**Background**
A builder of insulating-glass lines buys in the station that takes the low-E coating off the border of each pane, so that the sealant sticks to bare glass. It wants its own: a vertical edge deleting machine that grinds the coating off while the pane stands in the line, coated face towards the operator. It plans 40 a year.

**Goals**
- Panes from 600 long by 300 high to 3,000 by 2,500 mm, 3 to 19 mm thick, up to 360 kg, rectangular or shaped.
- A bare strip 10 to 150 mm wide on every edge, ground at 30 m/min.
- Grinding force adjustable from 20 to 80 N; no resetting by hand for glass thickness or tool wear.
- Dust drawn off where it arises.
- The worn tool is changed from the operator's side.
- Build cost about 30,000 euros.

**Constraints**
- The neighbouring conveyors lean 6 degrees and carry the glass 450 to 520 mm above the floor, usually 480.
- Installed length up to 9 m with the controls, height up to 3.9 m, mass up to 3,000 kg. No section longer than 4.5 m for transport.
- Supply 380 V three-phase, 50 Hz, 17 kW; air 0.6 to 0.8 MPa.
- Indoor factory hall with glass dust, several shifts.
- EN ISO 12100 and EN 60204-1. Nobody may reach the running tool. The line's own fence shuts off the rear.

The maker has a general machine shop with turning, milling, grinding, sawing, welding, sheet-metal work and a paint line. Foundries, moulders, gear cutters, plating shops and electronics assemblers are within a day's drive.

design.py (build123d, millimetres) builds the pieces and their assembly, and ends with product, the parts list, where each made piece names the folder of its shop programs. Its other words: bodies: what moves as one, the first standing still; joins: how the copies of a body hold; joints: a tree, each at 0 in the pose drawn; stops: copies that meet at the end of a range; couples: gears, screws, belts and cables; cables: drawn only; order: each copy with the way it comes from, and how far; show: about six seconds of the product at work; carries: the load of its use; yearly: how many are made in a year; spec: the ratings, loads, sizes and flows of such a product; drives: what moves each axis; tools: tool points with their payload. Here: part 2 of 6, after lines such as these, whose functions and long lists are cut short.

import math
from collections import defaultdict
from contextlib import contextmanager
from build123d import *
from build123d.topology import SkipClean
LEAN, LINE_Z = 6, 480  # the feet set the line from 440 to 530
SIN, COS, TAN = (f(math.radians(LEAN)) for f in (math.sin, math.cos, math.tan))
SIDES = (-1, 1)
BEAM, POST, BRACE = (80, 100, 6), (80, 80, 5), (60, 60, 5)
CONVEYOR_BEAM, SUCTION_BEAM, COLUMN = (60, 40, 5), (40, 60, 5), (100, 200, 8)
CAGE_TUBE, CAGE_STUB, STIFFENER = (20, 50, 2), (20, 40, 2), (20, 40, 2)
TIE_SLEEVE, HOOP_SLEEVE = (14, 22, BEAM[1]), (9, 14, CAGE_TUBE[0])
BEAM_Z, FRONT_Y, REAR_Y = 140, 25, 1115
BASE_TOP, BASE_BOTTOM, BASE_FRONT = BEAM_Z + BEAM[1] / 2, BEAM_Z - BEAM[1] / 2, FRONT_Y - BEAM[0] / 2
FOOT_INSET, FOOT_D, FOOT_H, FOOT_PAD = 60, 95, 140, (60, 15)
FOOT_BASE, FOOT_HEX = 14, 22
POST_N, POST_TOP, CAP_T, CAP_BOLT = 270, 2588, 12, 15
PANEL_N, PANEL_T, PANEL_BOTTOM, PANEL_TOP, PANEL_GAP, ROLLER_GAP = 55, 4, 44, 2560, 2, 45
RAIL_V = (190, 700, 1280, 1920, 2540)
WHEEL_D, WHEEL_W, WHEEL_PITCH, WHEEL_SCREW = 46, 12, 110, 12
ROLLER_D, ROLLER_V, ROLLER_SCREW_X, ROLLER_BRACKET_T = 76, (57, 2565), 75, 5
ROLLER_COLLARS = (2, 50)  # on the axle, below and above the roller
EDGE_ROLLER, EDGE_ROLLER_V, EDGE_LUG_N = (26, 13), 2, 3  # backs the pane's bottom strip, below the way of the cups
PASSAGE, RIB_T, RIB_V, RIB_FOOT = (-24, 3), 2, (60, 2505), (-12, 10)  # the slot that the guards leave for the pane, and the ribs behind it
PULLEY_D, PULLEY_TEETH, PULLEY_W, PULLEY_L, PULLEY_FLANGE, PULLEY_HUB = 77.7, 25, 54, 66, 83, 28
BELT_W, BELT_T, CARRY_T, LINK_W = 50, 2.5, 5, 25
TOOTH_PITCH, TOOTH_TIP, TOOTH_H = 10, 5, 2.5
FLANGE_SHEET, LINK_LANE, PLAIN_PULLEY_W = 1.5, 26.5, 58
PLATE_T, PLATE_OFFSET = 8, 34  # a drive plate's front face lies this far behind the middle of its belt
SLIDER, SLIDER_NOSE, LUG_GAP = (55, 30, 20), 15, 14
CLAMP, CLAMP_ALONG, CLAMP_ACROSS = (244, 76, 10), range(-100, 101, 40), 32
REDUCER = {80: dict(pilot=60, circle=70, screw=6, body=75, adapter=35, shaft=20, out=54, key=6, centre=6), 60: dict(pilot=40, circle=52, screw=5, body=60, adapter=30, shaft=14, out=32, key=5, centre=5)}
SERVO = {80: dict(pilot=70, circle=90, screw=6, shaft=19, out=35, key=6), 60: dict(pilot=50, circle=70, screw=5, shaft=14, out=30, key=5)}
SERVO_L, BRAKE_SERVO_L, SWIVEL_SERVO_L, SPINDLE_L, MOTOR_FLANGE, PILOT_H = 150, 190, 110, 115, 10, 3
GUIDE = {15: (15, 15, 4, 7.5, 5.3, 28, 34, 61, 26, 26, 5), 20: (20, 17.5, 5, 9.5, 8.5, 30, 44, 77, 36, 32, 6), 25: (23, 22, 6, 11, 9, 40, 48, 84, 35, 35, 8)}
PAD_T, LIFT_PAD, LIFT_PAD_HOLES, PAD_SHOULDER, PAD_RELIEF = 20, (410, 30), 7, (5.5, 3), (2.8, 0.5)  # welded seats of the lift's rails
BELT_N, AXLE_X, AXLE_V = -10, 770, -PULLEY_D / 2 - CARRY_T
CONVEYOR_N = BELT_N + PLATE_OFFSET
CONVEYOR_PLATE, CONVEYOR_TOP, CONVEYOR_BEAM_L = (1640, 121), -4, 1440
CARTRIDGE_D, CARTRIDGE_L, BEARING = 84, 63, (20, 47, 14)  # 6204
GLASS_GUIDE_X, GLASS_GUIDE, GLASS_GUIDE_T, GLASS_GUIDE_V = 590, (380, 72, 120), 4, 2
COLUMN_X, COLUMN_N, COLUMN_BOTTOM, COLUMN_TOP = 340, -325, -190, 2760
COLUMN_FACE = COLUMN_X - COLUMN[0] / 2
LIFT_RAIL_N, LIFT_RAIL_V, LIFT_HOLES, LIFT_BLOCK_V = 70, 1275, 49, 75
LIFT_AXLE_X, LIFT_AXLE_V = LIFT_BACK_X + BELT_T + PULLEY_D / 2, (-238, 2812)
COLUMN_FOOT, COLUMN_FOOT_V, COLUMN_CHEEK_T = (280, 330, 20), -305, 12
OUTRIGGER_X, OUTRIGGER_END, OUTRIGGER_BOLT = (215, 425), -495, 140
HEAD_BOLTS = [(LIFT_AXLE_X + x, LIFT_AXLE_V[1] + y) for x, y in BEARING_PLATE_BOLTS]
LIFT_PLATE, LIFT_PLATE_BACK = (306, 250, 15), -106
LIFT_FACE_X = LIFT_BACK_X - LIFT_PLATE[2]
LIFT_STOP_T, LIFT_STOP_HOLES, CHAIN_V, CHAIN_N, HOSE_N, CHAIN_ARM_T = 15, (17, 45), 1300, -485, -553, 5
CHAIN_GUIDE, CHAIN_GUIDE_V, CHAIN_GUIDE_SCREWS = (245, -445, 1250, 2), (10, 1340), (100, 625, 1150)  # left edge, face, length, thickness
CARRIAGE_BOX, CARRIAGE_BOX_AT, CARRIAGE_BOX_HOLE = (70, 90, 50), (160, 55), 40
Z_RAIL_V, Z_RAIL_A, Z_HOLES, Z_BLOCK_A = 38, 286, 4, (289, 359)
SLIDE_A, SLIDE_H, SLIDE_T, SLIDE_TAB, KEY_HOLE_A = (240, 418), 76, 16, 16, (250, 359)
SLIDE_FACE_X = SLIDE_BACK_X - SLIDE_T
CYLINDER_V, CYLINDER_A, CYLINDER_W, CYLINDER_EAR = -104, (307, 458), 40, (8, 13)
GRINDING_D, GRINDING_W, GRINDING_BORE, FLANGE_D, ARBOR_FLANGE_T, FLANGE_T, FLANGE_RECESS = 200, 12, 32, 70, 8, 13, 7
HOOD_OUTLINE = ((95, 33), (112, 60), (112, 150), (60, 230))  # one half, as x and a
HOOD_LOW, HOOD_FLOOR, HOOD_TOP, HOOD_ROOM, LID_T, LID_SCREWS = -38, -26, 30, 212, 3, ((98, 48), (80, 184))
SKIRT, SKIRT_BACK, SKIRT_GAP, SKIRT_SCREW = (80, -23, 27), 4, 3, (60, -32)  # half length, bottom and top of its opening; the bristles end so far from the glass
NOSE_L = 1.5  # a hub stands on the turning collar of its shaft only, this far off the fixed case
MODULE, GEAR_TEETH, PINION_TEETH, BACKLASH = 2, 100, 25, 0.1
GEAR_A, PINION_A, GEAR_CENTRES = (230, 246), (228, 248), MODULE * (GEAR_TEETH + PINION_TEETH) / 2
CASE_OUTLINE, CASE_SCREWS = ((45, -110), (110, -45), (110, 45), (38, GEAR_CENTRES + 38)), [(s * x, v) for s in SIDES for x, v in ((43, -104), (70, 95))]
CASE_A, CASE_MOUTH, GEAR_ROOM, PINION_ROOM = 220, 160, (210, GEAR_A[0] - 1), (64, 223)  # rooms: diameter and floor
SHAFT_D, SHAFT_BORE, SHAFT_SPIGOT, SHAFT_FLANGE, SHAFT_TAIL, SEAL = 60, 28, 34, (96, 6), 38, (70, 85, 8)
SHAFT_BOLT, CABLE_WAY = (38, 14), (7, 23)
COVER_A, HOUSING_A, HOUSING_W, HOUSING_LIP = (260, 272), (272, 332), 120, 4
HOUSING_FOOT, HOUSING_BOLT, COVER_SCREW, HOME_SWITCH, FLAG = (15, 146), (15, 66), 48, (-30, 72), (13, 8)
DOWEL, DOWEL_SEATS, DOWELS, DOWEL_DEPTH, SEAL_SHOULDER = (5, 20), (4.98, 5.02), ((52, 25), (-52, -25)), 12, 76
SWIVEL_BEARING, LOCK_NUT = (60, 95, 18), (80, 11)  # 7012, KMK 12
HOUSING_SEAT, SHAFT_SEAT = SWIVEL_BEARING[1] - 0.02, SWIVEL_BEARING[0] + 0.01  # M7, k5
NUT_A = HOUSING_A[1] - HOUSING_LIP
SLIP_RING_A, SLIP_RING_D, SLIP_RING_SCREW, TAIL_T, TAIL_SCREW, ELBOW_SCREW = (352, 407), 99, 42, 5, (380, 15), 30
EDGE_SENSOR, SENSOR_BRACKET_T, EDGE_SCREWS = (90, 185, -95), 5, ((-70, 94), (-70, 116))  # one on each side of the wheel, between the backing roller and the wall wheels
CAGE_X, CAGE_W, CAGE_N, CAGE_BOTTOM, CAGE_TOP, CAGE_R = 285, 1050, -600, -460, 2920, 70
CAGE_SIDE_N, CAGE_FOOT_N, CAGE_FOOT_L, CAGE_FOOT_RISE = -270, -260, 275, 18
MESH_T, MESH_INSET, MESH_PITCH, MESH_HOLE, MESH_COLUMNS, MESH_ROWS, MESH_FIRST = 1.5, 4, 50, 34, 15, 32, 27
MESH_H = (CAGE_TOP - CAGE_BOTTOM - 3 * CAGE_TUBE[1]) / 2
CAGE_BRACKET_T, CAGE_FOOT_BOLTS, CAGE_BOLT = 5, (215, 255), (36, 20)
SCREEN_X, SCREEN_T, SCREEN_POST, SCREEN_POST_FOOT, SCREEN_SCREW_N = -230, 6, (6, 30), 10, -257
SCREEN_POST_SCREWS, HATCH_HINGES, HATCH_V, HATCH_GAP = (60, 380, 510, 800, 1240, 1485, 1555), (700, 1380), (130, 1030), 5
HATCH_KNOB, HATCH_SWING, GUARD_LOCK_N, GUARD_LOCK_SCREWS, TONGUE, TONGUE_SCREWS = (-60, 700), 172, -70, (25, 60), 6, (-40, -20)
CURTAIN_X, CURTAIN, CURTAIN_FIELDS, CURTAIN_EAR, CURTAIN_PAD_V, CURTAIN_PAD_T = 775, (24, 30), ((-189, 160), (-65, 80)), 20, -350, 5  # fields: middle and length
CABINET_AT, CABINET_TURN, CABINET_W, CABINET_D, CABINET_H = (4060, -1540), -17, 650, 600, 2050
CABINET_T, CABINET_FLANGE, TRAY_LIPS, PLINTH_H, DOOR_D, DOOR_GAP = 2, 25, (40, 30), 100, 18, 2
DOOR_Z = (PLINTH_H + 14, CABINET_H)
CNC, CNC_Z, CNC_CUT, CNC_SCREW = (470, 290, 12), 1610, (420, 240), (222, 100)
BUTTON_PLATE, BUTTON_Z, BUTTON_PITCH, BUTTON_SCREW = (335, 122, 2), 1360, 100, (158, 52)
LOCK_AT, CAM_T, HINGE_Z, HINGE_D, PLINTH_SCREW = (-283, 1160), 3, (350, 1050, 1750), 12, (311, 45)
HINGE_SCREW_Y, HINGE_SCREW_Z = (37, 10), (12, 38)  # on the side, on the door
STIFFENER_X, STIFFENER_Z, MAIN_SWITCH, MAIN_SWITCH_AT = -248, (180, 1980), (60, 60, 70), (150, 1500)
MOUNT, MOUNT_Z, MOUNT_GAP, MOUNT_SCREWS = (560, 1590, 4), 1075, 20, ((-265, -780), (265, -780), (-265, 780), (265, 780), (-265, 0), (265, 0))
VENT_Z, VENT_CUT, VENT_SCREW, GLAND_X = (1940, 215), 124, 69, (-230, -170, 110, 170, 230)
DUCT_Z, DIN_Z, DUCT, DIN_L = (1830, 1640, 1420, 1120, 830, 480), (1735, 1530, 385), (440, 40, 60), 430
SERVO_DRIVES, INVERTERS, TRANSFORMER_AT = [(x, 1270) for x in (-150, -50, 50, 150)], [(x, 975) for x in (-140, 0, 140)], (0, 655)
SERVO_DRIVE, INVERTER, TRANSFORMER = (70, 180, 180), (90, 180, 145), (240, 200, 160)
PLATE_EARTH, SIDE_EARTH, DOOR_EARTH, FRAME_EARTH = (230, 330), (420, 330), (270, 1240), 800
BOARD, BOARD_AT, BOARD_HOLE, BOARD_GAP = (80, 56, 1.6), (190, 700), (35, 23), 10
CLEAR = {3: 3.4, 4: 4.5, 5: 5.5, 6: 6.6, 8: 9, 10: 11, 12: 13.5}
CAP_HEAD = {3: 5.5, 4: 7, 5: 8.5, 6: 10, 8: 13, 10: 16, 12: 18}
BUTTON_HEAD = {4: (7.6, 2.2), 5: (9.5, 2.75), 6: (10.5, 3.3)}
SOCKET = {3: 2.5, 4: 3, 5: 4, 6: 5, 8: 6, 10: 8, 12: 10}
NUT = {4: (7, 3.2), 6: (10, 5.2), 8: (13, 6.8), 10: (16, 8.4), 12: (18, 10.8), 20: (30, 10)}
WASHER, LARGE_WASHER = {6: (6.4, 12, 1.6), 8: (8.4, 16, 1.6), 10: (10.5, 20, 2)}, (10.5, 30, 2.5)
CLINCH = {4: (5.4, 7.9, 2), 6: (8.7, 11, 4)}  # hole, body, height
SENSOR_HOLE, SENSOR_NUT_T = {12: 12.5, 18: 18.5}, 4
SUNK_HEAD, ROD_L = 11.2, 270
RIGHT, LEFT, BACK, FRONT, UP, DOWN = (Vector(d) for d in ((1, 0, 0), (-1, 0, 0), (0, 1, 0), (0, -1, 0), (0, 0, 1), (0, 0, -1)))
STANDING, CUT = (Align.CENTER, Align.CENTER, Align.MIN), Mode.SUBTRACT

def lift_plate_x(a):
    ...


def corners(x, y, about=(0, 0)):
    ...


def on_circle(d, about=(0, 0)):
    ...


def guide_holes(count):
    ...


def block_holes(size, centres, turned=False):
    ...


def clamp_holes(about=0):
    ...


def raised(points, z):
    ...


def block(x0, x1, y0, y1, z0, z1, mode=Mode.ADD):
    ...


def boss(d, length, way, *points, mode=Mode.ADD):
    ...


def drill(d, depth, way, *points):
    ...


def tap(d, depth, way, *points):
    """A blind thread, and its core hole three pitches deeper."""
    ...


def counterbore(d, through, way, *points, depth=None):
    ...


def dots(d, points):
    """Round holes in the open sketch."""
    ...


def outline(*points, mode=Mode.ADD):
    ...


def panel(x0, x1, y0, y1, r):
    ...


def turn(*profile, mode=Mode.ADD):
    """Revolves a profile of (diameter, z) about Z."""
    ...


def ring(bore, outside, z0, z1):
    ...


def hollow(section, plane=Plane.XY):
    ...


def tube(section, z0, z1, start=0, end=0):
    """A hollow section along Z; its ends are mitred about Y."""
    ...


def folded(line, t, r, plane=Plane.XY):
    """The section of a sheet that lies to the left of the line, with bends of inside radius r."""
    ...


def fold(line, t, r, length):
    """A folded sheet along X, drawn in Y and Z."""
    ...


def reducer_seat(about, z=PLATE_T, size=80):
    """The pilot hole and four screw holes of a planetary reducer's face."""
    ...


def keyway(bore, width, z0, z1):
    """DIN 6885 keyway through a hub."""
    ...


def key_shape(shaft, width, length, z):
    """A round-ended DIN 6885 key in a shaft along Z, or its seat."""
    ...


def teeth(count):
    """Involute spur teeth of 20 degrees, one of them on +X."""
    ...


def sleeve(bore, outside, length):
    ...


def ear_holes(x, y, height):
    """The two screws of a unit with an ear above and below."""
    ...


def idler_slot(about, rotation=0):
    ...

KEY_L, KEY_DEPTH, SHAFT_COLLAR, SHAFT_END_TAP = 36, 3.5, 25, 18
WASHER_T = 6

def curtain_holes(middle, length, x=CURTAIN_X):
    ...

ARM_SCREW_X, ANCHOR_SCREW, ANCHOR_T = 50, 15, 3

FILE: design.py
def make_chain_anchor():
    """Holds one end of an energy chain."""
    with BuildPart() as anchor:
        fold(((-10, 0), (24, 0), (24, 20)), ANCHOR_T, ANCHOR_T, 2 * ANCHOR_SCREW + 20)
        drill(CLEAR[5], ANCHOR_T, UP, *[(s * ANCHOR_SCREW, 0, 0) for s in SIDES])
    return anchor.part


# ---------------------------------------------------------------- column and lift

TIE_V = POST_TOP + CAP_T + BEAM[1] / 2
COLUMN_FOOT_X, COLUMN_FOOT_TOP = sum(OUTRIGGER_X) / 2, COLUMN_FOOT_V + COLUMN_FOOT[2]
LIFT_PLATE_N = COLUMN_N + PLATE_OFFSET
CHAIN_ARM_N = COLUMN_N - COLUMN[1] / 2 + 45
PULL_SCREW_N = LIFT_PLATE_N + PLATE_T + SLIDER[2] / 2


def make_column():
    w, _, wall = COLUMN
    heights = [v + z for v in CHAIN_GUIDE_V for z in CHAIN_GUIDE_SCREWS]
    with BuildPart() as column:
        tube(COLUMN, COLUMN_BOTTOM, COLUMN_TOP)
        drill(5, wall, LEFT, *[(w / 2, CHAIN_ARM_N - COLUMN_N + s * ANCHOR_SCREW, CHAIN_V) for s in SIDES], *[(w / 2, CHAIN_ARM_N - COLUMN_N, v) for v in heights])
    return column.part


def make_lift_pad():
    """A length of a rail's seat and datum shoulder. All are welded on against a straightedge, whatever the tube's bow, and then ground together."""
    (length, width), (ledge, rise), edge = LIFT_PAD, PAD_SHOULDER, GUIDE[25][0] / 2
    with BuildPart() as pad:
        block(0, PAD_T + rise, edge + ledge - width, edge + ledge, -length / 2, length / 2)
        block(PAD_T, PAD_T + rise, -width, edge, -length / 2, length / 2, CUT)
        block(PAD_T - PAD_RELIEF[1], PAD_T, edge - PAD_RELIEF[0], edge, -length / 2, length / 2, CUT)
        tap(GUIDE[25][2], 14, LEFT, *[(PAD_T, 0, v) for v in guide_holes(LIFT_PAD_HOLES)])
    return pad.part


def make_chain_guide():
    """The loops of the energy chain and the dust hose lean on it, clear of the rails and the column's corners."""
    (edge, face, length, t), side = CHAIN_GUIDE, COLUMN_FACE + COLUMN[0]
    with BuildPart() as guide:
        extrude(folded(((edge, face), (side + t, face), (side + t, CHAIN_ARM_N + 15)), t, t), length, dir=UP)
        drill(CLEAR[5], t, RIGHT, *[(side, CHAIN_ARM_N, z) for z in CHAIN_GUIDE_SCREWS])
    return guide.part


def make_column_foot():
    with BuildPart() as foot:
        with BuildSketch():
            RectangleRounded(COLUMN_FOOT[0], COLUMN_FOOT[1], 12)
        extrude(amount=COLUMN_FOOT[2])
        drill(CLEAR[12], COLUMN_FOOT[2], UP, *raised(corners(OUTRIGGER_X[1] - COLUMN_FOOT_X, OUTRIGGER_BOLT), 0))
        drill(CLEAR[8], COLUMN_FOOT[2], UP, (LIFT_AXLE_X - COLUMN_FOOT_X, PULL_SCREW_N - COLUMN_N, 0))
    return foot.part


def make_column_cheek():
    """Carries the column over its idler, whose bolt is reached through the hole."""
    with BuildPart() as cheek:
        with BuildSketch():
            outline((COLUMN_X - 92, COLUMN_FOOT_TOP), (COLUMN_X + 92, COLUMN_FOOT_TOP), (COLUMN_X + 92, -215), (COLUMN_X + 36, -20), (COLUMN_X - 36, -20), (COLUMN_X - 92, -215))
            dots(26, [(LIFT_AXLE_X, LIFT_AXLE_V[0])])
        extrude(amount=COLUMN_CHEEK_T)
    return cheek.part


def make_lift_idler_plate():
    """Its tongue stands in the bottom of the column."""
    left, right, inside, tip = LIFT_AXLE_X - 28, COLUMN_FACE + COLUMN[0], COLUMN[0] / 2 - COLUMN[2], COLUMN_BOTTOM + 40
    with BuildPart() as plate:
        with BuildSketch():
            outline((left, COLUMN_FOOT_TOP), (right, COLUMN_FOOT_TOP), (right, COLUMN_BOTTOM), (COLUMN_X + inside, COLUMN_BOTTOM), (COLUMN_X + inside, tip), (COLUMN_X - inside, tip), (COLUMN_X - inside, COLUMN_BOTTOM), (left, COLUMN_BOTTOM))
            idler_slot((LIFT_AXLE_X, LIFT_AXLE_V[0]), 90)
        extrude(amount=PLATE_T)
    return plate.part


HEAD_PLATE_T, HEAD_PLATE_TOP = 12, 2860


def make_column_head():
    """Stands in the top of the column and carries the lift drive."""
    inside, neck = COLUMN[0] / 2 - COLUMN[2], HEAD_BOLTS[0][0] - 16
    with BuildPart() as head:
        with BuildSketch():
            outline((COLUMN_X - inside, COLUMN_TOP - 40), (COLUMN_X + inside, COLUMN_TOP - 40), (COLUMN_X + inside, HEAD_PLATE_TOP), (neck, HEAD_PLATE_TOP), (neck, COLUMN_TOP + 4), (COLUMN_X - inside, COLUMN_TOP + 4))
            dots(10, HEAD_BOLTS)
        extrude(amount=HEAD_PLATE_T)
    return head.part


def make_lift_drive_plate():
    with BuildPart() as plate:
        with BuildSketch():
            panel(LIFT_AXLE_X - 48, COLUMN_X + 45, COLUMN_TOP + 5, HEAD_PLATE_TOP, 8)
            dots(CLEAR[10], HEAD_BOLTS)
        extrude(amount=PLATE_T)
        reducer_seat((LIFT_AXLE_X, LIFT_AXLE_V[1]))
    return plate.part


def make_column_tie():
    with BuildPart() as tie:
        tube(BEAM, COLUMN_N - COLUMN[1] / 2, POST_N + POST[0] / 2 + 20)
        drill(TIE_SLEEVE[1], BEAM[1], BACK, *[(0, -BEAM[1] / 2, POST_N + s * CAP_BOLT) for s in SIDES])
    return tie.part


def make_chain_arm():
    """Holds the fixed ends of the lift's energy chain and dust hose, which are strapped through its slots."""
    with BuildPart() as arm:
        with BuildSketch():
            panel(-25, CHAIN_ARM_N - HOSE_N + 25, -25, 25, 6)
            dots(CLEAR[5], [(s * ANCHOR_SCREW, 0) for s in SIDES])
            with Locations(*[(CHAIN_ARM_N - n + s * 14, 0) for n in (CHAIN_N, HOSE_N) for s in SIDES]):
                SlotOverall(20, 6, rotation=90, mode=CUT)
        extrude(amount=CHAIN_ARM_T)
    return arm.part


def make_lift_stop():
    with BuildPart() as lug:
        with BuildSketch():
            panel(-18, 118, 0, 62, 5)
            dots(8, [(0, LIFT_STOP_HOLES[0])])
            dots(SENSOR_HOLE[12], [(0, LIFT_STOP_HOLES[1])])
        extrude(amount=LIFT_STOP_T)
    return lug.part


LIFT_BLOCKS, LIFT_CLAMP_HOLES = corners(LIFT_RAIL_N, LIFT_BLOCK_V), [p[::-1] for p in clamp_holes()]
Z_RAIL_HOLES = [(lift_plate_x(Z_RAIL_A) + x, s * Z_RAIL_V) for s in SIDES for x in guide_holes(Z_HOLES)]
CYLINDER_HOLES = [(lift_plate_x(a), CYLINDER_V + s * CYLINDER_EAR[1]) for a in (CYLINDER_A[0] - CYLINDER_EAR[0], CYLINDER_A[1] + CYLINDER_EAR[0]) for s in SIDES]


def make_lift_plate():
    length, height, t = LIFT_PLATE
    with BuildPart() as plate:
        with BuildSketch():
            panel(LIFT_PLATE_BACK, LIFT_PLATE_BACK + length, -height / 2, height / 2, 6)
        extrude(amount=t)
        counterbore(6, t, DOWN, *raised(block_holes(25, LIFT_BLOCKS, turned=True) + LIFT_CLAMP_HOLES, t))
        drill(GUIDE[15][2], t, UP, *raised(Z_RAIL_HOLES, 0))
        drill(5, t, UP, *raised([*CYLINDER_HOLES, *EDGE_SCREWS, *ear_holes(*CARRIAGE_BOX_AT, CARRIAGE_BOX[1])], 0))
        drill(CARRIAGE_BOX_HOLE, t, UP, (*CARRIAGE_BOX_AT, 0))
    return plate.part


def make_sensor_bracket():
    """Reaches over the turning head, and holds an edge sensor ahead of the wheel on each side: one sees the pane's top, whichever way the pane came."""
    (x, up, n), t, half, screw_y = EDGE_SENSOR, SENSOR_BRACKET_T, 18, -EDGE_SCREWS[0][0]
    reach = n - COLUMN_N
    with BuildPart() as bracket:
        fold(((screw_y - 15, 0), (reach, 0), (reach, LIFT_FACE_X + x + half)), t, t, 2 * half)
        block(EDGE_SCREWS[0][1] - up - 10, -half, screw_y - 15, screw_y + 15, 0, t)
        drill(CLEAR[5], t, UP, *[(v - up, screw_y, 0) for _, v in EDGE_SCREWS])
        drill(SENSOR_HOLE[18], t, FRONT, *[(0, reach, LIFT_FACE_X + s * x) for s in SIDES])
    return bracket.part


# ---------------------------------------------------------------- slide, swivel and spindle

Z_BLOCKS = [(a, s * Z_RAIL_V) for a in Z_BLOCK_A for s in SIDES]
HOUSING_BOLTS = corners(*HOUSING_BOLT, (sum(HOUSING_A) / 2, 0))


def make_slide_plate():
    """A key reaches the screws of the lift's belt clamp through its eight wide holes."""
    (a0, a1), tab = SLIDE_A, CYLINDER_V - 14
    with BuildPart() as plate:
        with BuildSketch() as shape:
            outline((a0, tab), (a0 + SLIDE_TAB, tab), (a0 + SLIDE_TAB, -SLIDE_H), (a1, -SLIDE_H), (a1, SLIDE_H), (a0, SLIDE_H))
            inner, *outer = shape.vertices().sort_by_distance((a0 + SLIDE_TAB, -SLIDE_H))
            fillet(outer, 4)
            fillet(shape.vertices().sort_by_distance(inner)[0], 11)
        extrude(amount=SLIDE_T)
        counterbore(4, SLIDE_T, DOWN, *raised(block_holes(15, Z_BLOCKS), SLIDE_T), depth=8)
        drill(6, SLIDE_T, UP, *raised(HOUSING_BOLTS, 0))
        drill(11, SLIDE_T, UP, *[(a, v, 0) for a in KEY_HOLE_A for v in CLAMP_ALONG if abs(v) < SLIDE_H])
        drill(5, SLIDE_T, UP, *[(TAIL_SCREW[0], s * TAIL_SCREW[1], 0) for s in SIDES])
        drill(10, SLIDE_TAB, RIGHT, (a0, CYLINDER_V, SLIDE_T / 2))
    return plate.part


HOUSING_L, HOUSING_WINDOW, LIP_BORE = HOUSING_A[1] - HOUSING_A[0], (108, 56), 86


def make_swivel_housing():
    """Both 7012 bearings go into one bore, from the cover's side."""
    w, arm, foot = HOUSING_W / 2, 44, SLIDE_FACE_X - HOUSING_FOOT[0]
    half = ((-w, w), (w, w), (w + w - arm, arm), (foot, arm), (foot, HOUSING_FOOT[1] / 2), (SLIDE_FACE_X, HOUSING_FOOT[1] / 2))
    with BuildPart() as housing:
        with BuildSketch() as shape:
            outline(*half, *[(x, -v) for x, v in half[::-1]])
            fillet([v for v in shape.vertices() if abs(v.Y) <= w], 11)
            dots(HOUSING_WINDOW[1], [(HOUSING_WINDOW[0], 0)])
        extrude(amount=HOUSING_L)
        seat, depth = HOUSING_SEAT, HOUSING_L - HOUSING_LIP
        turn((0, 0), (seat + 1, 0), (seat, 0.5), (seat, depth), (LIP_BORE, depth), (LIP_BORE, HOUSING_L), (0, HOUSING_L), mode=CUT)
        tap(6, 16, UP, *raised(corners(COVER_SCREW, COVER_SCREW), 0))
        drill(DOWEL_SEATS[0], DOWEL_DEPTH, UP, *raised(DOWELS, 0))
        drill(DOWEL[0] - 0.2, DOWEL_DEPTH + 1, UP, *raised(DOWELS, 0))
        drill(CLEAR[6], HOUSING_FOOT[0], RIGHT, *[(foot, v, a - HOUSING_A[0]) for a, v in HOUSING_BOLTS])
    return housing.part


SPACER_L = HOUSING_L - HOUSING_LIP - 2 * SWIVEL_BEARING[2]
COVER_T = COVER_A[1] - COVER_A[0]


def make_bearing_spacer():
    """It is faced to suit its two bearings, so that the cover nips their outer rings."""
    d = SWIVEL_BEARING[1] - 0.2
    with BuildPart() as ring:
        turn((LIP_BORE, 0), (d - 1, 0), (d, 0.5), (d, SPACER_L - 0.5), (d - 1, SPACER_L), (LIP_BORE, SPACER_L))
    return ring.part


INNER_SPACER = (SWIVEL_BEARING[0] + 0.1, 68)


def make_inner_spacer():
    """Takes the pressing force and the lock nut's pull from one inner ring to the other; it is faced to give the pair its preload."""
    bore, d = INNER_SPACER
    with BuildPart() as ring:
        turn((bore + 2, 0), (d, 0), (d, SPACER_L), (bore + 2, SPACER_L), (bore, SPACER_L - 1), (bore, 1))
    return ring.part


def case_outline():
    with BuildSketch() as shape:
        outline(*CASE_OUTLINE, *[(-x, v) for x, v in CASE_OUTLINE[::-1]])
        fillet(shape.vertices(), 11)
    return shape.sketch


def make_swivel_cover():
    """Shuts the bearings in, holds the lip seal and carries the swivel drive; two dowels fix it to the housing, and with it the gears' centres."""
    r, (_, seat, width) = REDUCER[60], SEAL
    with BuildPart() as cover:
        extrude(case_outline(), COVER_T)
        turn((0, 0), (seat + 2, 0), (seat, 1), (seat, width), (SEAL_SHOULDER, width), (SEAL_SHOULDER, COVER_T), (0, COVER_T), mode=CUT)
        drill(r["pilot"], COVER_T, UP, (0, GEAR_CENTRES, 0))
        drill(CLEAR[r["screw"]], COVER_T, UP, *raised(on_circle(r["circle"], (0, GEAR_CENTRES)), 0))
        drill(CLEAR[6], COVER_T, UP, *raised(corners(COVER_SCREW, COVER_SCREW), 0))
        drill(CLEAR[4], COVER_T, UP, *raised(CASE_SCREWS, 0))
        drill(DOWEL_SEATS[1], COVER_T, UP, *raised(DOWELS, 0))
        drill(SENSOR_HOLE[12], COVER_T, UP, (*HOME_SWITCH, 0))
    return cover.part


CASE_L = COVER_A[0] - CASE_A


def make_gear_case():
    """Keeps the grease in and the grit out; its floor lies 1 from the face of the gear, as a gap seal."""
    with BuildPart() as case:
        extrude(case_outline(), CASE_L)
        for (d, floor), v in ((GEAR_ROOM, 0), (PINION_ROOM, GEAR_CENTRES)):
            drill(d, COVER_A[0] - floor, DOWN, (0, v, CASE_L))
        drill(CASE_MOUTH, CASE_L, UP, (0, 0, 0))
        tap(4, 10, DOWN, *raised(CASE_SCREWS, CASE_L))
    return case.part


SPIGOT_A, FLANGE_A, THREAD_A, TAIL_A = GEAR_A[0] - 4, GEAR_A[1] + SHAFT_FLANGE[1], (NUT_A + 1, NUT_A + 16), SLIP_RING_A[1] + 9
RELIEF = (57, 4.15)
SEAL_CONE, SEAT_CONE = (SEAL[0] - 4, 4), (SHAFT_D - 1, 1)  # lead-ins: small diameter and length


def make_swivel_shaft():
    """Dust leaves through its bore; the spindle's cable has a hole beside it. The thread is M60 x 2."""
    spigot, flange, relief = SHAFT_SPIGOT - 0.02, SHAFT_FLANGE[0], THREAD_A[0] - RELIEF[1]
    with BuildPart() as shaft:
        turn((SHAFT_BORE, SPIGOT_A), (spigot - 1, SPIGOT_A), (spigot, SPIGOT_A + 0.5), (spigot, GEAR_A[1]), (flange, GEAR_A[1]), (flange, FLANGE_A),
             (SEAL[0], FLANGE_A), (SEAL[0], HOUSING_A[0] - SEAL_CONE[1]), (SEAL_CONE[0], HOUSING_A[0]), (SHAFT_SEAT, HOUSING_A[0]), (SHAFT_SEAT, relief - SEAT_CONE[1]), (SEAT_CONE[0], relief), (RELIEF[0], relief), (RELIEF[0], THREAD_A[0]), (SHAFT_D, THREAD_A[0]),
             (SHAFT_D, THREAD_A[1] - 1.5), (SHAFT_D - 3, THREAD_A[1]), (SHAFT_TAIL, THREAD_A[1]), (SHAFT_TAIL, TAIL_A - 1), (SHAFT_TAIL - 2, TAIL_A), (SHAFT_BORE, TAIL_A))
        drill(CLEAR[6], SHAFT_FLANGE[1], UP, *raised(corners(*SHAFT_BOLT), GEAR_A[1]))
        drill(CABLE_WAY[0], THREAD_A[1] - GEAR_A[1], UP, (0, -CABLE_WAY[1], GEAR_A[1]))
    return shaft.part


GEAR_W, PINION_W, PINION_HUB = GEAR_A[1] - GEAR_A[0], PINION_A[1] - PINION_A[0], 26
PINION_L, PINION_NOSE, PINION_RECESS = COVER_A[1] - PILOT_H - PINION_A[0], 21.5, (PULLEY_HUB + 1, 8)


def make_swivel_gear():
    with BuildPart() as gear:
        extrude(teeth(GEAR_TEETH), GEAR_W, dir=UP)
        drill(SHAFT_SPIGOT, GEAR_W, UP, (0, 0, 0))
        drill(CLEAR[6], GEAR_W, UP, *raised(corners(*SHAFT_BOLT), 0))
        drill(CABLE_WAY[0], GEAR_W, UP, (0, -CABLE_WAY[1], 0))
        drill(*FLAG, DOWN, (*HOME_SWITCH, GEAR_W))
        with Locations((*HOME_SWITCH, GEAR_W - FLAG[1])):
            Cone(0, FLAG[0] / 2, 0.3 * FLAG[0], align=(Align.CENTER, Align.CENTER, Align.MAX), mode=CUT)
    return gear.part


def make_pinion():
    r = REDUCER[60]
    with BuildPart() as pinion:
        extrude(teeth(PINION_TEETH), PINION_W, dir=UP)
        boss(PINION_HUB, PINION_L - NOSE_L, UP, (0, 0, 0))
        boss(PINION_NOSE, PINION_L, UP, (0, 0, 0))
        drill(*PINION_RECESS, UP, (0, 0, 0))
        turn((0, 0), (r["shaft"], 0), (r["shaft"], PINION_L - 0.5), (r["shaft"] + 1, PINION_L), (0, PINION_L), mode=CUT)
        keyway(r["shaft"], r["key"], 0, PINION_L)
    return pinion.part


def make_tail_bracket():
    """Keeps the slip ring's stator and the dust elbow from turning; its wide holes let the stator centre itself on the shaft."""
    back = SLIP_RING_A[1] + TAIL_T
    with BuildPart() as bracket:
        fold(((TAIL_SCREW[0] - 12, 0), (back, 0), (back, SLIDE_FACE_X + 52)), TAIL_T, TAIL_T, 80)
        drill(CLEAR[5], TAIL_T, UP, *[(s * TAIL_SCREW[1], TAIL_SCREW[0], 0) for s in SIDES])
        drill(SHAFT_TAIL + 3, TAIL_T, FRONT, (0, back, SLIDE_FACE_X))
        drill(CLEAR[5], TAIL_T, FRONT, *[(0, back, SLIDE_FACE_X + s * SLIP_RING_SCREW) for s in SIDES])
        drill(4, TAIL_T, FRONT, *[(s * ELBOW_SCREW, back, SLIDE_FACE_X) for s in SIDES])
    return bracket.part


def about_wheel(points):
    """Points given as x and a, and their mirror images, about the wheel's centre."""
    return [(x, GRINDING_D / 2 - a) for x, a in points] + [(-x, GRINDING_D / 2 - a) for x, a in points[::-1]]


HOOD_BACK, HOOD_SEAT, CABLE_SLOT = GRINDING_D / 2 - GEAR_A[0], 5, (10, 21, 19)  # width, depth, top below the axis


HOOD_MOUTH = GRINDING_D / 2 - HOOD_OUTLINE[0][1]


def make_wheel_hood():
    """Carries the spindle motor under its floor and shrouds the wheel."""
    m = SERVO[80]
    with BuildPart() as hood:
        with BuildSketch(Plane.XY.offset(HOOD_LOW)):
            outline(*about_wheel(HOOD_OUTLINE))
        extrude(amount=HOOD_TOP - HOOD_LOW)
        drill(HOOD_ROOM, HOOD_TOP - HOOD_FLOOR, UP, (0, 0, HOOD_FLOOR))
        drill(m["pilot"], HOOD_FLOOR - HOOD_LOW, UP, (0, 0, HOOD_LOW))
        drill(m["screw"], HOOD_FLOOR - HOOD_LOW, UP, *raised(on_circle(m["circle"]), HOOD_LOW))
        tap(4, 10, DOWN, *raised(about_wheel(LID_SCREWS), HOOD_TOP))
        tap(4, 10, FRONT, *[(s * SKIRT_SCREW[0], HOOD_MOUTH, SKIRT_SCREW[1]) for s in SIDES])
        drill(SHAFT_BORE, 30, BACK, (0, HOOD_BACK, 0))
        drill(SHAFT_SPIGOT, HOOD_SEAT, BACK, (0, HOOD_BACK, 0))
        tap(6, 16, BACK, *[(x, HOOD_BACK, w) for x, w in corners(*SHAFT_BOLT)])
        with BuildSketch(Plane.XZ.offset(-HOOD_BACK)):
            with Locations((0, -CABLE_SLOT[2] - 20)):
                SlotOverall(40, CABLE_SLOT[0], rotation=90)
        extrude(amount=-CABLE_SLOT[1], mode=CUT)
    return hood.part


def make_hood_lid():
    with BuildPart() as lid:
        with BuildSketch() as shape:
            outline(*about_wheel(HOOD_OUTLINE))
            fillet(shape.vertices(), 2)
            dots(CLEAR[4], about_wheel(LID_SCREWS))
        extrude(amount=LID_T)
    return lid.part


ARBOR_LOW, ARBOR_TOP, ARBOR_HUB = HOOD_LOW + PILOT_H, GRINDING_W / 2 + 4.5, 36
ARBOR_NOSE, TOMMY_D, TOMMY_Z = 24.5, 6.5, -20


def make_arbor():
    """For a change of wheel, a bar put through the hood's mouth into a hole of its hub holds the spindle."""
    bore, face, spigot = SERVO[80]["shaft"], -GRINDING_W / 2, GRINDING_BORE - 0.04
    with BuildPart() as arbor:
        turn((bore + 1, ARBOR_LOW), (ARBOR_NOSE, ARBOR_LOW), (ARBOR_NOSE, ARBOR_LOW + NOSE_L), (ARBOR_HUB, ARBOR_LOW + NOSE_L), (ARBOR_HUB, face - ARBOR_FLANGE_T), (FLANGE_D, face - ARBOR_FLANGE_T), (FLANGE_D, face), (spigot, face),
             (spigot, ARBOR_TOP - 0.5), (spigot - 1, ARBOR_TOP), (bore, ARBOR_TOP), (bore, ARBOR_LOW + 0.5))
        keyway(bore, 6, ARBOR_LOW, ARBOR_TOP)
        drill(TOMMY_D, ARBOR_HUB, BACK, (0, -ARBOR_HUB / 2, TOMMY_Z))
    return arbor.part

def make_wheel_flange():
    """One screw into the motor's shaft squeezes a wheel of 10 to 15 between this and the arbor."""
    with BuildPart() as flange:
        turn((GRINDING_BORE + 1.2, 0), (FLANGE_D, 0), (FLANGE_D, FLANGE_T - 2), (FLANGE_D - 4, FLANGE_T), (CLEAR[6], FLANGE_T), (CLEAR[6], FLANGE_RECESS), (GRINDING_BORE + 0.2, FLANGE_RECESS), (GRINDING_BORE + 0.2, 0.5))
    return flange.part


# ---------------------------------------------------------------- cage

HOOP_X, HOOP_R = (CAGE_W - CAGE_TUBE[0]) / 2, CAGE_R - CAGE_TUBE[0] / 2
HOOP_N = CAGE_N + CAGE_TUBE[0] / 2


def hoop(end):
    with BuildPart() as bent:
        with BuildLine() as path:
            FilletPolyline((-HOOP_X, end), (-HOOP_X, HOOP_N), (HOOP_X, HOOP_N), (HOOP_X, end), radius=HOOP_R)
        sweep(hollow(CAGE_TUBE, Plane((-HOOP_X, end, 0), x_dir=RIGHT, z_dir=FRONT)), path.wire())
    return bent.part


def make_top_hoop():
    return hoop(PANEL_N)


def make_middle_hoop():
    return hoop(CAGE_SIDE_N)


def make_bottom_hoop():
    return hoop(CAGE_FOOT_N)


CAGE_FOOT = (CAGE_TUBE[1], CAGE_TUBE[0], CAGE_TUBE[2])


def make_cage_foot():
    """Rises from an arm of the bottom hoop to the front beam."""
    with BuildPart() as foot:
        tube(CAGE_FOOT, 0, CAGE_FOOT_L, start=CAGE_FOOT_RISE)
        drill(HOOP_SLEEVE[1], CAGE_FOOT[1], BACK, *[(0, -CAGE_FOOT[1] / 2, z) for z in CAGE_FOOT_BOLTS])
    return foot.part


def curtain_pad(right, fields):
    with BuildPart() as pad:
        with BuildSketch():
            panel(CURTAIN_X - CURTAIN_EAR - 10, right, CAGE_SIDE_N, fields[-1][0] + fields[-1][1] / 2 + 4, 3)
            dots(5, [p for field in fields for p in curtain_holes(*field)])
        extrude(amount=CURTAIN_PAD_T)
    return pad.part


def make_curtain_pad():
    """Stands off the cage's right upright, and carries the sender of the long light curtain."""
    return curtain_pad(CAGE_X + HOOP_X + 3, CURTAIN_FIELDS[:1])


def make_receiver_pad():
    """Lies on the top hoop's arm; both receivers hang from it."""
    return curtain_pad(CAGE_X + HOOP_X + 6, CURTAIN_FIELDS)


def make_cage_upright():
    with BuildPart() as upright:
        tube(CAGE_TUBE, 0, MESH_H)
    return upright.part


def make_cage_stub():
    """Hangs from the top hoop and is screwed to the wall's top rail."""
    with BuildPart() as stub:
        tube(CAGE_STUB, RAIL_V[-1] - 20, CAGE_TOP - CAGE_TUBE[1])
        drill(CLEAR[5], CAGE_STUB[1], BACK, (0, -CAGE_STUB[1] / 2, RAIL_V[-1]))
    return stub.part


MESH_R = CAGE_R - MESH_INSET - MESH_T
MESH_FRONT = CAGE_W / 2 - CAGE_R - CAGE_TUBE[1] / 2


def mesh_point(s, out):
    """The point s along the mesh from the mullion, and so far outside its middle."""
    r = MESH_R + MESH_T / 2
    angle = min(max(s - MESH_FRONT, 0) / r, math.pi / 2)
    return min(s, MESH_FRONT) + (r + out) * math.sin(angle), r + MESH_T / 2 - (r + out) * math.cos(angle) + max(s - MESH_FRONT - r * math.pi / 2, 0)


def make_cage_mesh():
    """Half of the front and one side, round the corner; turned upside down it is the other hand."""
    bend = [MESH_FRONT + (MESH_R + MESH_T / 2) * math.radians(angle) for angle in range(0, 91, 9)]
    stations = [0, *bend, bend[-1] + CAGE_SIDE_N - CAGE_N - CAGE_R]
    edges = [Edge.make_line(mesh_point(s, -MESH_T / 2), mesh_point(s, MESH_T / 2)) for s in (0, stations[-1])]
    for out in (-MESH_T / 2, MESH_T / 2):
        for a, b in zip(stations, stations[1:]):
            start, middle, end = (mesh_point(s, out) for s in (a, (a + b) / 2, b))
            edges.append(Edge.make_three_point_arc(start, middle, end) if a in bend[:-1] else Edge.make_line(start, end))
    with SkipClean(), BuildPart() as mesh:
        extrude(Face(Wire(edges)), MESH_H, dir=UP, clean=False)
        with BuildSketch(*[Plane.XY.offset((MESH_H - MESH_HOLE) / 2 + (j - (MESH_ROWS - 1) / 2) * MESH_PITCH) for j in range(MESH_ROWS)]):
            for i in range(MESH_COLUMNS):
                s0, s1 = (MESH_FIRST + i * MESH_PITCH + s * MESH_HOLE / 2 for s in SIDES)
                outline(mesh_point(s0, 6), mesh_point(s1, 6), mesh_point(s1, -6), mesh_point(s0, -6))
        extrude(amount=MESH_HOLE, clean=False, mode=CUT)
    return mesh.part


def make_cage_roof():
    half, front = CAGE_W / 2 - 8, CAGE_N + 8
    with BuildPart() as roof:
        with BuildSketch() as shape:
            outline((-half, front), (half, front), (half, CAGE_SIDE_N), (-half, CAGE_SIDE_N))
            fillet(shape.vertices().group_by(Axis.Y)[0], CAGE_R - 8)
            with Locations((0, (front + CAGE_SIDE_N) / 2 + 8)):
                with GridLocations(MESH_PITCH, MESH_PITCH, 19, 6):
                    Rectangle(MESH_HOLE, MESH_HOLE, mode=CUT)
        extrude(amount=MESH_T)
    return roof.part


HOOP_V = (CAGE_BOTTOM + CAGE_TUBE[1] / 2, (CAGE_BOTTOM + CAGE_TOP) / 2, CAGE_TOP - CAGE_TUBE[1] / 2)
CAGE_FOOT_WAY = BACK.rotate(Axis.X, CAGE_FOOT_RISE)
CAGE_SLEEVES = [Vector(0, CAGE_FOOT_N, HOOP_V[0]) + CAGE_FOOT_WAY * z for z in CAGE_FOOT_BOLTS]
CAGE_BOLTS = [(p.Y * COS + p.Z * SIN, LINE_Z - p.Y * SIN + p.Z * COS) for p in CAGE_SLEEVES]


def make_cage_bracket():
    """Hangs a foot of the cage on the front beam; its wide holes let it be set to the cage."""
    t, tip, half = CAGE_BRACKET_T, CAGE_BOLTS[0][0] - 18, 38
    with BuildPart() as bracket:
        extrude(folded(((CAGE_BOLT[0] + 16, BASE_FRONT), (0, BASE_FRONT), (0, tip)), t, t, Plane.XY.offset(BEAM_Z - half)), 2 * half, dir=UP)
        drill(CLEAR[8], t, RIGHT, *[(0, y, z) for y, z in CAGE_BOLTS])
        drill(CLEAR[8], t, FRONT, *[(CAGE_BOLT[0], BASE_FRONT, BEAM_Z + s * CAGE_BOLT[1]) for s in SIDES])
    return bracket.part


UPRIGHT_V = [v + CAGE_TUBE[1] / 2 for v in HOOP_V[:2]]
HATCH_N, HATCH_HINGE_V = CAGE_SIDE_N + SCREEN_POST[1] + 2, [UPRIGHT_V[0] + z for z in HATCH_HINGES]
HATCH_HINGE_N, GUARD_LOCK_V = HATCH_N + DOOR_D, HATCH_V[1] + HATCH_GAP / 2
CAGE_STOP_V = [UPRIGHT_V[0] + z for z in SCREEN_POST_SCREWS[-2:]]
LOWER_SCREEN_V, UPPER_SCREEN_V = [UPRIGHT_V[0] + z for z in SCREEN_POST_SCREWS[:3]], [UPRIGHT_V[1] + z for z in SCREEN_POST_SCREWS[:5]]
STOP_LEAD = (SCREEN_SCREW_N + 23, sum(CAGE_STOP_V) / 2)


def make_screen_post():
    """Welded along the back of a left upright, for the screens, the hatch and the stop button."""
    t, w = SCREEN_POST
    with BuildPart() as post:
        block(0, t, 0, w, SCREEN_POST_FOOT, MESH_H)
        drill(5, t, RIGHT, *[(0, SCREEN_SCREW_N - CAGE_SIDE_N, z) for z in SCREEN_POST_SCREWS])
        drill(4, t, RIGHT, *[(0, HATCH_HINGE_N - HINGE_SCREW_Y[0] - CAGE_SIDE_N, z - dz) for z in HATCH_HINGES for dz in HINGE_SCREW_Z])
    return post.part


def screen(points, *holes):
    """A clear sheet, drawn in n and v."""
    with BuildPart() as sheet:
        with BuildSketch() as shape:
            outline(*points)
            fillet(shape.vertices(), 4)
            for d, centres in holes:
                dots(d, centres)
        extrude(amount=SCREEN_T)
    return sheet.part


def make_lower_screen():
    """Follows the cage's foot, and reaches under the carrying line to the bridge plate."""
    front, back, top = CAGE_SIDE_N + 2, CONVEYOR_N + 4, HATCH_V[0] - HATCH_GAP
    return screen(((front, -400), (5, -312), (back, -255), (back, -6), (PASSAGE[0], -6), (PASSAGE[0], top), (front, top)), (CLEAR[6], [(SCREEN_SCREW_N, v) for v in LOWER_SCREEN_V]))


def make_upper_screen():
    front, bottom, top = CAGE_SIDE_N + 2, HATCH_V[1] + HATCH_GAP, RAIL_V[-1] - 20
    holes = [(SCREEN_SCREW_N, v) for v in CAGE_STOP_V + UPPER_SCREEN_V] + [(GUARD_LOCK_N, GUARD_LOCK_V + v) for v in GUARD_LOCK_SCREWS]
    return screen(((front, bottom), (PASSAGE[0], bottom), (PASSAGE[0], top), (front, top)), (CLEAR[6], holes), (9, [STOP_LEAD]))


HATCH_SCREWS, HATCH_TONGUE_SCREWS = [(HATCH_HINGE_N - HINGE_SCREW_Y[1], v + dz) for v in HATCH_HINGE_V for dz in HINGE_SCREW_Z], [(GUARD_LOCK_N, GUARD_LOCK_V + v) for v in TONGUE_SCREWS]


def make_hatch():
    """The way in to the wheel. It falls shut, and its lock lets go only when the spindle and the axes stand still."""
    low, high = HATCH_V
    return screen(((HATCH_N, low), (PASSAGE[0], low), (PASSAGE[0], high), (HATCH_N, high)), (CLEAR[4], HATCH_SCREWS + HATCH_TONGUE_SCREWS), (CLEAR[6], [HATCH_KNOB]))


# ---------------------------------------------------------------- cabinet

BODY_Y = DOOR_D + DOOR_GAP
BACK_Y = CABINET_D - 2 * CABINET_T
MOUNT_Y = BACK_Y - MOUNT_GAP
VENT_HOLES = [p for z in VENT_Z for p in corners(VENT_SCREW, VENT_SCREW, (0, z))]


def cabinet_side(d, holes):
    t, inset = CABINET_T, CABINET_W / 2 - PLINTH_SCREW[0]
    with BuildPart() as side:
        extrude(folded(((-CABINET_FLANGE, BODY_Y), (0, BODY_Y), (0, CABINET_D), (-CABINET_FLANGE, CABINET_D)), t, t), CABINET_H, dir=UP)
        drill(CLINCH[4][0], t, BACK, *[(-inset, BODY_Y, z) for z in (PLINTH_SCREW[1], CABINET_H - PLINTH_SCREW[1])])
        drill(d, t, LEFT, *[(0, y, z) for y, z in holes])
    return side.part


def make_cabinet_side():
    """The right side, with the hinges."""
    return cabinet_side(CLINCH[4][0], [(HINGE_SCREW_Y[0], z - dz) for z in HINGE_Z for dz in HINGE_SCREW_Z])


def make_switch_side():
    """The left side, drawn upside down, with the main switch"""
    return cabinet_side(22.4, [(MAIN_SWITCH_AT[0], CABINET_H - MAIN_SWITCH_AT[1])])


def make_cabinet_tray():
    """Roof and floor. The front lip stands between the sides' flanges and flush with them, for the door seal."""
    t, (front, rear) = CABINET_T, TRAY_LIPS
    with BuildPart() as tray:
        fold(((BACK_Y, -rear), (BACK_Y, 0), (BODY_Y, 0), (BODY_Y, -front)), t, t, CABINET_W - 2 * t)
        for x in (-CABINET_W / 2, CABINET_W / 2):
            block(x - CABINET_FLANGE - 0.5, x + CABINET_FLANGE + 0.5, BODY_Y, BODY_Y + 2 * t + 1, -front, 0, CUT)
    return tray.part


def make_cabinet_back():
    with BuildPart() as back:
        with BuildSketch():
            panel(5 - CABINET_W / 2, CABINET_W / 2 - 5, 0, CABINET_H, 2)
            with Locations(*[(0, z) for z in VENT_Z]):
                RectangleRounded(VENT_CUT, VENT_CUT, 2, mode=CUT)
            dots(CLINCH[4][0], VENT_HOLES)
            dots(25.4, [(x, VENT_Z[1]) for x in GLAND_X])
            dots(CLEAR[6], MOUNT_BOLTS)
        extrude(amount=CABINET_T)
    return back.part


def make_plinth():
    t = CABINET_T
    with BuildPart() as plinth:
        fold(((BODY_Y, PLINTH_H), (4, PLINTH_H), (4, 0), (BODY_Y, 0)), t, t, CABINET_W)
        drill(CLEAR[4], t, BACK, *[(s * PLINTH_SCREW[0], 4, PLINTH_SCREW[1]) for s in SIDES])
    return plinth.part


LOCK_D = 22


def make_door():
    t, w, (z0, z1) = CABINET_T, CABINET_W / 2, DOOR_Z
    with BuildPart() as door:
        fold(((DOOR_D, z1), (0, z1), (0, z0), (DOOR_D, z0)), t, t, CABINET_W - 4 * t)
        extrude(folded(((-w, DOOR_D), (-w, 0), (w, 0), (w, DOOR_D)), t, t, Plane.XY.offset(z0 + 2 * t)), z1 - z0 - 4 * t, dir=UP)
        with BuildSketch(Plane.XZ):
            with Locations((0, CNC_Z)):
                RectangleRounded(*CNC_CUT, 3)
            with Locations((0, BUTTON_Z)):
                RectangleRounded(BUTTON_PLATE[0] - 50, BUTTON_PLATE[1] - 40, 3)
        extrude(amount=-t, mode=CUT)
        drill(CLEAR[4], t, BACK, *[(x, 0, z) for x, z in corners(*CNC_SCREW, (0, CNC_Z))])
        drill(CLINCH[4][0], t, BACK, *[(x, 0, z) for x, z in corners(*BUTTON_SCREW, (0, BUTTON_Z))])
        drill(CLINCH[4][0], t, LEFT, *[(w, HINGE_SCREW_Y[1], z + dz) for z in HINGE_Z for dz in HINGE_SCREW_Z])
        drill(LOCK_D + 0.4, t, BACK, (LOCK_AT[0], 0, LOCK_AT[1]))
    return door.part


def make_door_stiffener():
    """Keeps the door's free edge straight against its seal"""
    with BuildPart() as stiffener:
        tube(STIFFENER, *STIFFENER_Z)
    return stiffener.part


def make_button_plate():
    with BuildPart() as plate:
        with BuildSketch():
            RectangleRounded(*BUTTON_PLATE[:2], 3)
            dots(22.4, [(i * BUTTON_PITCH, 0) for i in (-1, 0, 1)])
            dots(CLEAR[4], corners(*BUTTON_SCREW))
        extrude(amount=BUTTON_PLATE[2])
    return plate.part


CAM_TIP, CAM_HEEL, CAM_RAMP, CAM_RAMP_ANGLE = -32, -20, 13, 30


def make_lock_cam():
    """Its bent wing meets the side's flange first, and draws the door 7 onto its seal."""
    ramp = Vector(CAM_RAMP, 0).rotate(Axis.Z, -CAM_RAMP_ANGLE)
    with BuildPart() as cam:
        with BuildSketch() as hub:
            outline((-13, CAM_HEEL), (10, CAM_HEEL), (10, 10), (-10, 10), (-10, -4), (-13, -4))
            fillet([v for v in hub.vertices() if v.X > 0 or v.Y > 0], 5)
            Rectangle(8.3, 8.3, mode=CUT)
        extrude(amount=CAM_T)
        extrude(folded(((CAM_HEEL, 0), (0, 0), ramp), CAM_T, CAM_T, Plane.YZ.offset(CAM_TIP)), -13 - CAM_TIP, dir=RIGHT)
    return cam.part


STRIP_HOLES = (-190, 190)
MOUNT_HOLES = [(x, z) for z in DUCT_Z + DIN_Z for x in STRIP_HOLES]
UNIT_HOLES = [p for places, size in ((SERVO_DRIVES, SERVO_DRIVE), (INVERTERS, INVERTER)) for x, z in places for p in ear_holes(x, z, size[1])]
TRANSFORMER_FEET = (TRANSFORMER[0] / 2 - 20, TRANSFORMER[1] / 2 + 10)
MOUNT_BOLTS, TRANSFORMER_BOLTS = [(x, MOUNT_Z + z) for x, z in MOUNT_SCREWS], corners(*TRANSFORMER_FEET, TRANSFORMER_AT)


def make_mounting_plate():
    w, h, t = MOUNT
    with BuildPart() as plate:
        with BuildSketch():
            panel(-w / 2, w / 2, MOUNT_Z - h / 2, MOUNT_Z + h / 2, 4)
            dots(CLINCH[6][0], [PLATE_EARTH, *MOUNT_BOLTS, *TRANSFORMER_BOLTS])
            dots(4, MOUNT_HOLES + UNIT_HOLES)
            dots(3, corners(*BOARD_HOLE, BOARD_AT))
        extrude(amount=t)
    return plate.part


def make_brake_board():
    """A relay with its diodes and lamp, which frees the lift's brake while the drive asks for it. The safety relay cuts the board's supply."""
    with BuildPart() as board:
        with BuildSketch():
            Rectangle(*BOARD[:2])
            dots(3.2, corners(*BOARD_HOLE))
        extrude(amount=BOARD[2])
    return board.part


# ---------------------------------------------------------------- standard parts


def hexagon(across, z0, z1, mode=Mode.ADD):
    with BuildSketch(Plane.XY.offset(z0)) as shape:
        RegularPolygon(across / 2, 6, major_radius=False)
    extrude(shape.sketch, z1 - z0, mode=mode)


def make_cap_screw(d, length):
    head = CAP_HEAD[d]
    with BuildPart() as screw:
        turn((0, -length), (d - 0.8, -length), (d, 0.4 - length), (d, 0), (head, 0), (head, 0.9 * d), (head - 0.2 * d, d), (0, d))
        hexagon(SOCKET[d], 0.45 * d, d, CUT)
    return screw.part


def make_button_screw(d, length):
    head, height = BUTTON_HEAD[d]
    with BuildPart() as screw:
        turn((0, -length), (d - 0.8, -length), (d, 0.4 - length), (d, 0), (head, 0), (head, 0.15 * height), (0.9 * head, 0.4 * height), (0.75 * d, height), (0, height))
        hexagon(SOCKET[d - 1], 0.4 * height, height, CUT)
    return screw.part


def make_countersunk_screw(d, length):
    with BuildPart() as screw:
        turn((0, -length), (d - 0.8, -length), (d, 0.4 - length), (d, (d - SUNK_HEAD) / 2), (SUNK_HEAD, 0), (0, 0))
        hexagon(3, -2.2, 0, CUT)
    return screw.part


def make_set_screw(d, length):
    with BuildPart() as screw:
        turn((0, -length), (d - 1.5, -length), (d, 0.75 - length), (d, 0), (0, 0))
        hexagon(d / 2, -2.5, 0, CUT)
    return screw.part


def make_hex_bolt(d, length):
    with BuildPart() as bolt:
        turn((0, -length), (d - 1.2, -length), (d, 0.6 - length), (d, 0), (0, 0))
        hexagon(NUT[d][0], 0, {8: 5.3, 12: 7.5}[d])
    return bolt.part


def hex_nut(d, across, height):
    with BuildPart() as nut:
        hexagon(across, 0, height)
        drill(d, height, UP, (0, 0, 0))
    return nut.part


def make_nut(d):
    return hex_nut(d, *NUT[d])


def make_washer(d):
    return sleeve(*WASHER[d])


def make_clinch_nut(d):
    hole, body, height = CLINCH[d]
    with BuildPart() as nut:
        turn((d, -0.9), (hole, -0.9), (hole, 0), (body, 0), (body, height), (d, height))
    return nut.part


STUD_L, STUD_FLANGE, LUG_T, LUG_TAIL = 12, (13, 1), 1, (18, 0, 3)


def make_earth_stud():
    with BuildPart() as stud:
        boss(6, STUD_L, UP, (0, 0, 0))
        boss(*STUD_FLANGE, UP, (0, 0, 0))
    return stud.part


def make_earth_lug():
    with BuildPart() as lug:
        add(ring(6.4, 12, 0, LUG_T))
        block(4, 12, -2.5, 2.5, 0, LUG_T)
        boss(5.5, 9, LEFT, LUG_TAIL)
    return lug.part


def make_dowel_pin():
    d, length = DOWEL
    with BuildPart() as pin:
        turn((0, 0), (d - 1, 0), (d, 0.5), (d, length - 0.5), (d - 1, length), (0, length))
    return pin.part


def outer_ring(bore, outside, width):
    """With its balls and seals, which lie below its faces."""
    lip = outside - (outside - bore) / 2.5
    with BuildPart() as part:
        turn((bore, 0.3), (lip, 0.3), (lip, 0), (outside, 0), (outside, width), (lip, width), (lip, width - 0.3), (bore, width - 0.3))
    return part.part


def make_adjusting_rod():
    with BuildPart() as rod:
        boss(12, ROD_L, DOWN, (0, 0, 0))
    return rod.part


def make_levelling_foot():
    with BuildPart() as foot:
        turn((0, 0), (FOOT_D, 0), (FOOT_D, 6), (FOOT_D - 20, 11), (32, FOOT_BASE), (20, FOOT_BASE), (20, FOOT_H), (0, FOOT_H))
        hexagon(24, FOOT_BASE, FOOT_HEX)
    return foot.part


WHEEL_OUT = PANEL_N - WHEEL_D / 2


def make_wheel_fork():
    with BuildPart() as fork:
        with BuildSketch(Plane.XZ.offset(-WHEEL_W)):
            outline((-22, 0), (22, 0), (22, 8), (13, WHEEL_OUT + 6), (7, WHEEL_OUT + 12), (-7, WHEEL_OUT + 12), (-13, WHEEL_OUT + 6), (-22, 8))
        extrude(amount=2 * WHEEL_W)
        block(-23, 23, -WHEEL_W / 2 - 0.3, WHEEL_W / 2 + 0.3, 8, PANEL_N, CUT)
        boss(6, 2 * WHEEL_W, BACK, (0, -WHEEL_W, WHEEL_OUT))
        drill(4, 8, UP, *[(s * WHEEL_SCREW, 0, 0) for s in SIDES])
    return fork.part


def make_wall_wheel():
    w = WHEEL_W / 2
    with BuildPart() as wheel:
        turn((6.2, -w), (WHEEL_D - 4, -w), (WHEEL_D, 2 - w), (WHEEL_D, w - 2), (WHEEL_D - 4, w), (6.2, w))
    return wheel.part


def make_roller_axle():
    (low, high), (below, above), t = ROLLER_V, ROLLER_COLLARS, ROLLER_BRACKET_T
    with BuildPart() as axle:
        turn((0, low - t), (14, low - t), (14, low), (26, low), (26, low + below), (20, low + below), (20, high - above), (26, high - above), (26, high), (14, high), (14, high + t), (0, high + t))
    return axle.part


def make_backing_roller():
    low, high = ROLLER_V[0] + ROLLER_COLLARS[0] + 0.1, ROLLER_V[1] - ROLLER_COLLARS[1] - 0.1
    with BuildPart() as roller:
        turn((20.1, low), (ROLLER_D, low), (ROLLER_D, high), (20.1, high), (20.1, high - 20), (ROLLER_D - 14, high - 20), (ROLLER_D - 14, low + 20), (20.1, low + 20))
    return roller.part


EDGE_STUD = 14


def make_edge_roller():
    # A track roller and its stud as one solid
    (d, w), collar = EDGE_ROLLER, EDGE_ROLLER_V - CONVEYOR_TOP
    with BuildPart() as roller:
        turn((0, -EDGE_STUD), (8, -EDGE_STUD), (8, 0), (14, 0), (14, collar), (d - 2, collar), (d, collar + 1), (d, collar + w - 1), (d - 2, collar + w), (0, collar + w))
        hexagon(4, collar + w - 4, collar + w, CUT)
    return roller.part


def toothed_wheel(z0, width=PULLEY_W, flanges=2):
    """The rim of an AT10 pulley, and its flanges."""
    with BuildSketch(Plane.XY.offset(z0)) as rim:
        Circle(PULLEY_D / 2)
        with PolarLocations(PULLEY_D / 2, PULLEY_TEETH, start_angle=180 / PULLEY_TEETH):
            Polygon((-2.4, -2.5), (1, -4), (1, 4), (-2.4, 2.5), align=None, mode=CUT)
    extrude(rim.sketch, width)
    for i in range(flanges):
        boss(PULLEY_FLANGE, FLANGE_SHEET, UP, (0, 0, z0 + i * (width - FLANGE_SHEET) / (flanges - 1)))


def make_pulley(z0=0, width=PULLEY_W, flanges=2):
    with BuildPart() as pulley:
        toothed_wheel(z0, width, flanges)
        boss(PULLEY_HUB, PULLEY_L, UP, (0, 0, 0))
        drill(PULLEY_HUB + 2, WASHER_T, DOWN, (0, 0, 0))
        drill(20, PULLEY_L, UP, (0, 0, 0))
        keyway(20, 6, 0, PULLEY_L)
    return pulley.part


def make_idler():
    with BuildPart() as idler:
        toothed_wheel(-PULLEY_W / 2)
        drill(20.1, PULLEY_W, UP, (0, 0, -PULLEY_W / 2))
    return idler.part


IDLER_FRONT = PULLEY_W / 2 + 2


def make_idler_hub():
    w = PULLEY_W / 2 + 0.1
    with BuildPart() as hub:
        turn((12.3, -IDLER_FRONT), (PULLEY_HUB, -IDLER_FRONT), (PULLEY_HUB, -w), (20, -w), (20, w), (PULLEY_HUB, w), (PULLEY_HUB, PLATE_OFFSET), (12.3, PLATE_OFFSET))
    return hub.part


def belt(centres, width, t):
    # An AT10 belt as a closed band without teeth; those of the lift and the suction axis are open lengths
    with BuildPart() as loop:
        with BuildSketch(Plane.XY.offset(-width / 2)):
            with Locations((centres / 2, 0)):
                SlotCenterToCenter(centres, PULLEY_D + 2 * t)
                SlotCenterToCenter(centres, PULLEY_D, mode=CUT)
        extrude(amount=width)
    return loop.part


def make_carrying_belt():
    # The teeth, on which it slides, as one layer along the straight runs
    with BuildPart() as loop:
        add(belt(2 * AXLE_X, BELT_W, CARRY_T))
        with Locations(*[(AXLE_X, s * (PULLEY_D - TOOTH_H) / 2, 0) for s in SIDES]):
            Box(2 * AXLE_X - 4 * TOOTH_PITCH, TOOTH_H, BELT_W)
    return loop.part


def make_key():
    with BuildPart() as key:
        extrude(key_shape(BEARING[0], 6, KEY_L, 0), 6)
    return key.part


BRIDGE_ROLLER_L, GUIDE_ROLLER_L = 52, GLASS_GUIDE[2] - 2 * GLASS_GUIDE_T


def small_roller(bore, d, length, collar):
    # A covered roller, its bearings and its axle as one solid
    with BuildPart() as roller:
        turn((bore, 0), (14, 0), (14, collar), (d, collar), (d, length - 2), (14, length - 2), (14, length), (bore, length))
    return roller.part
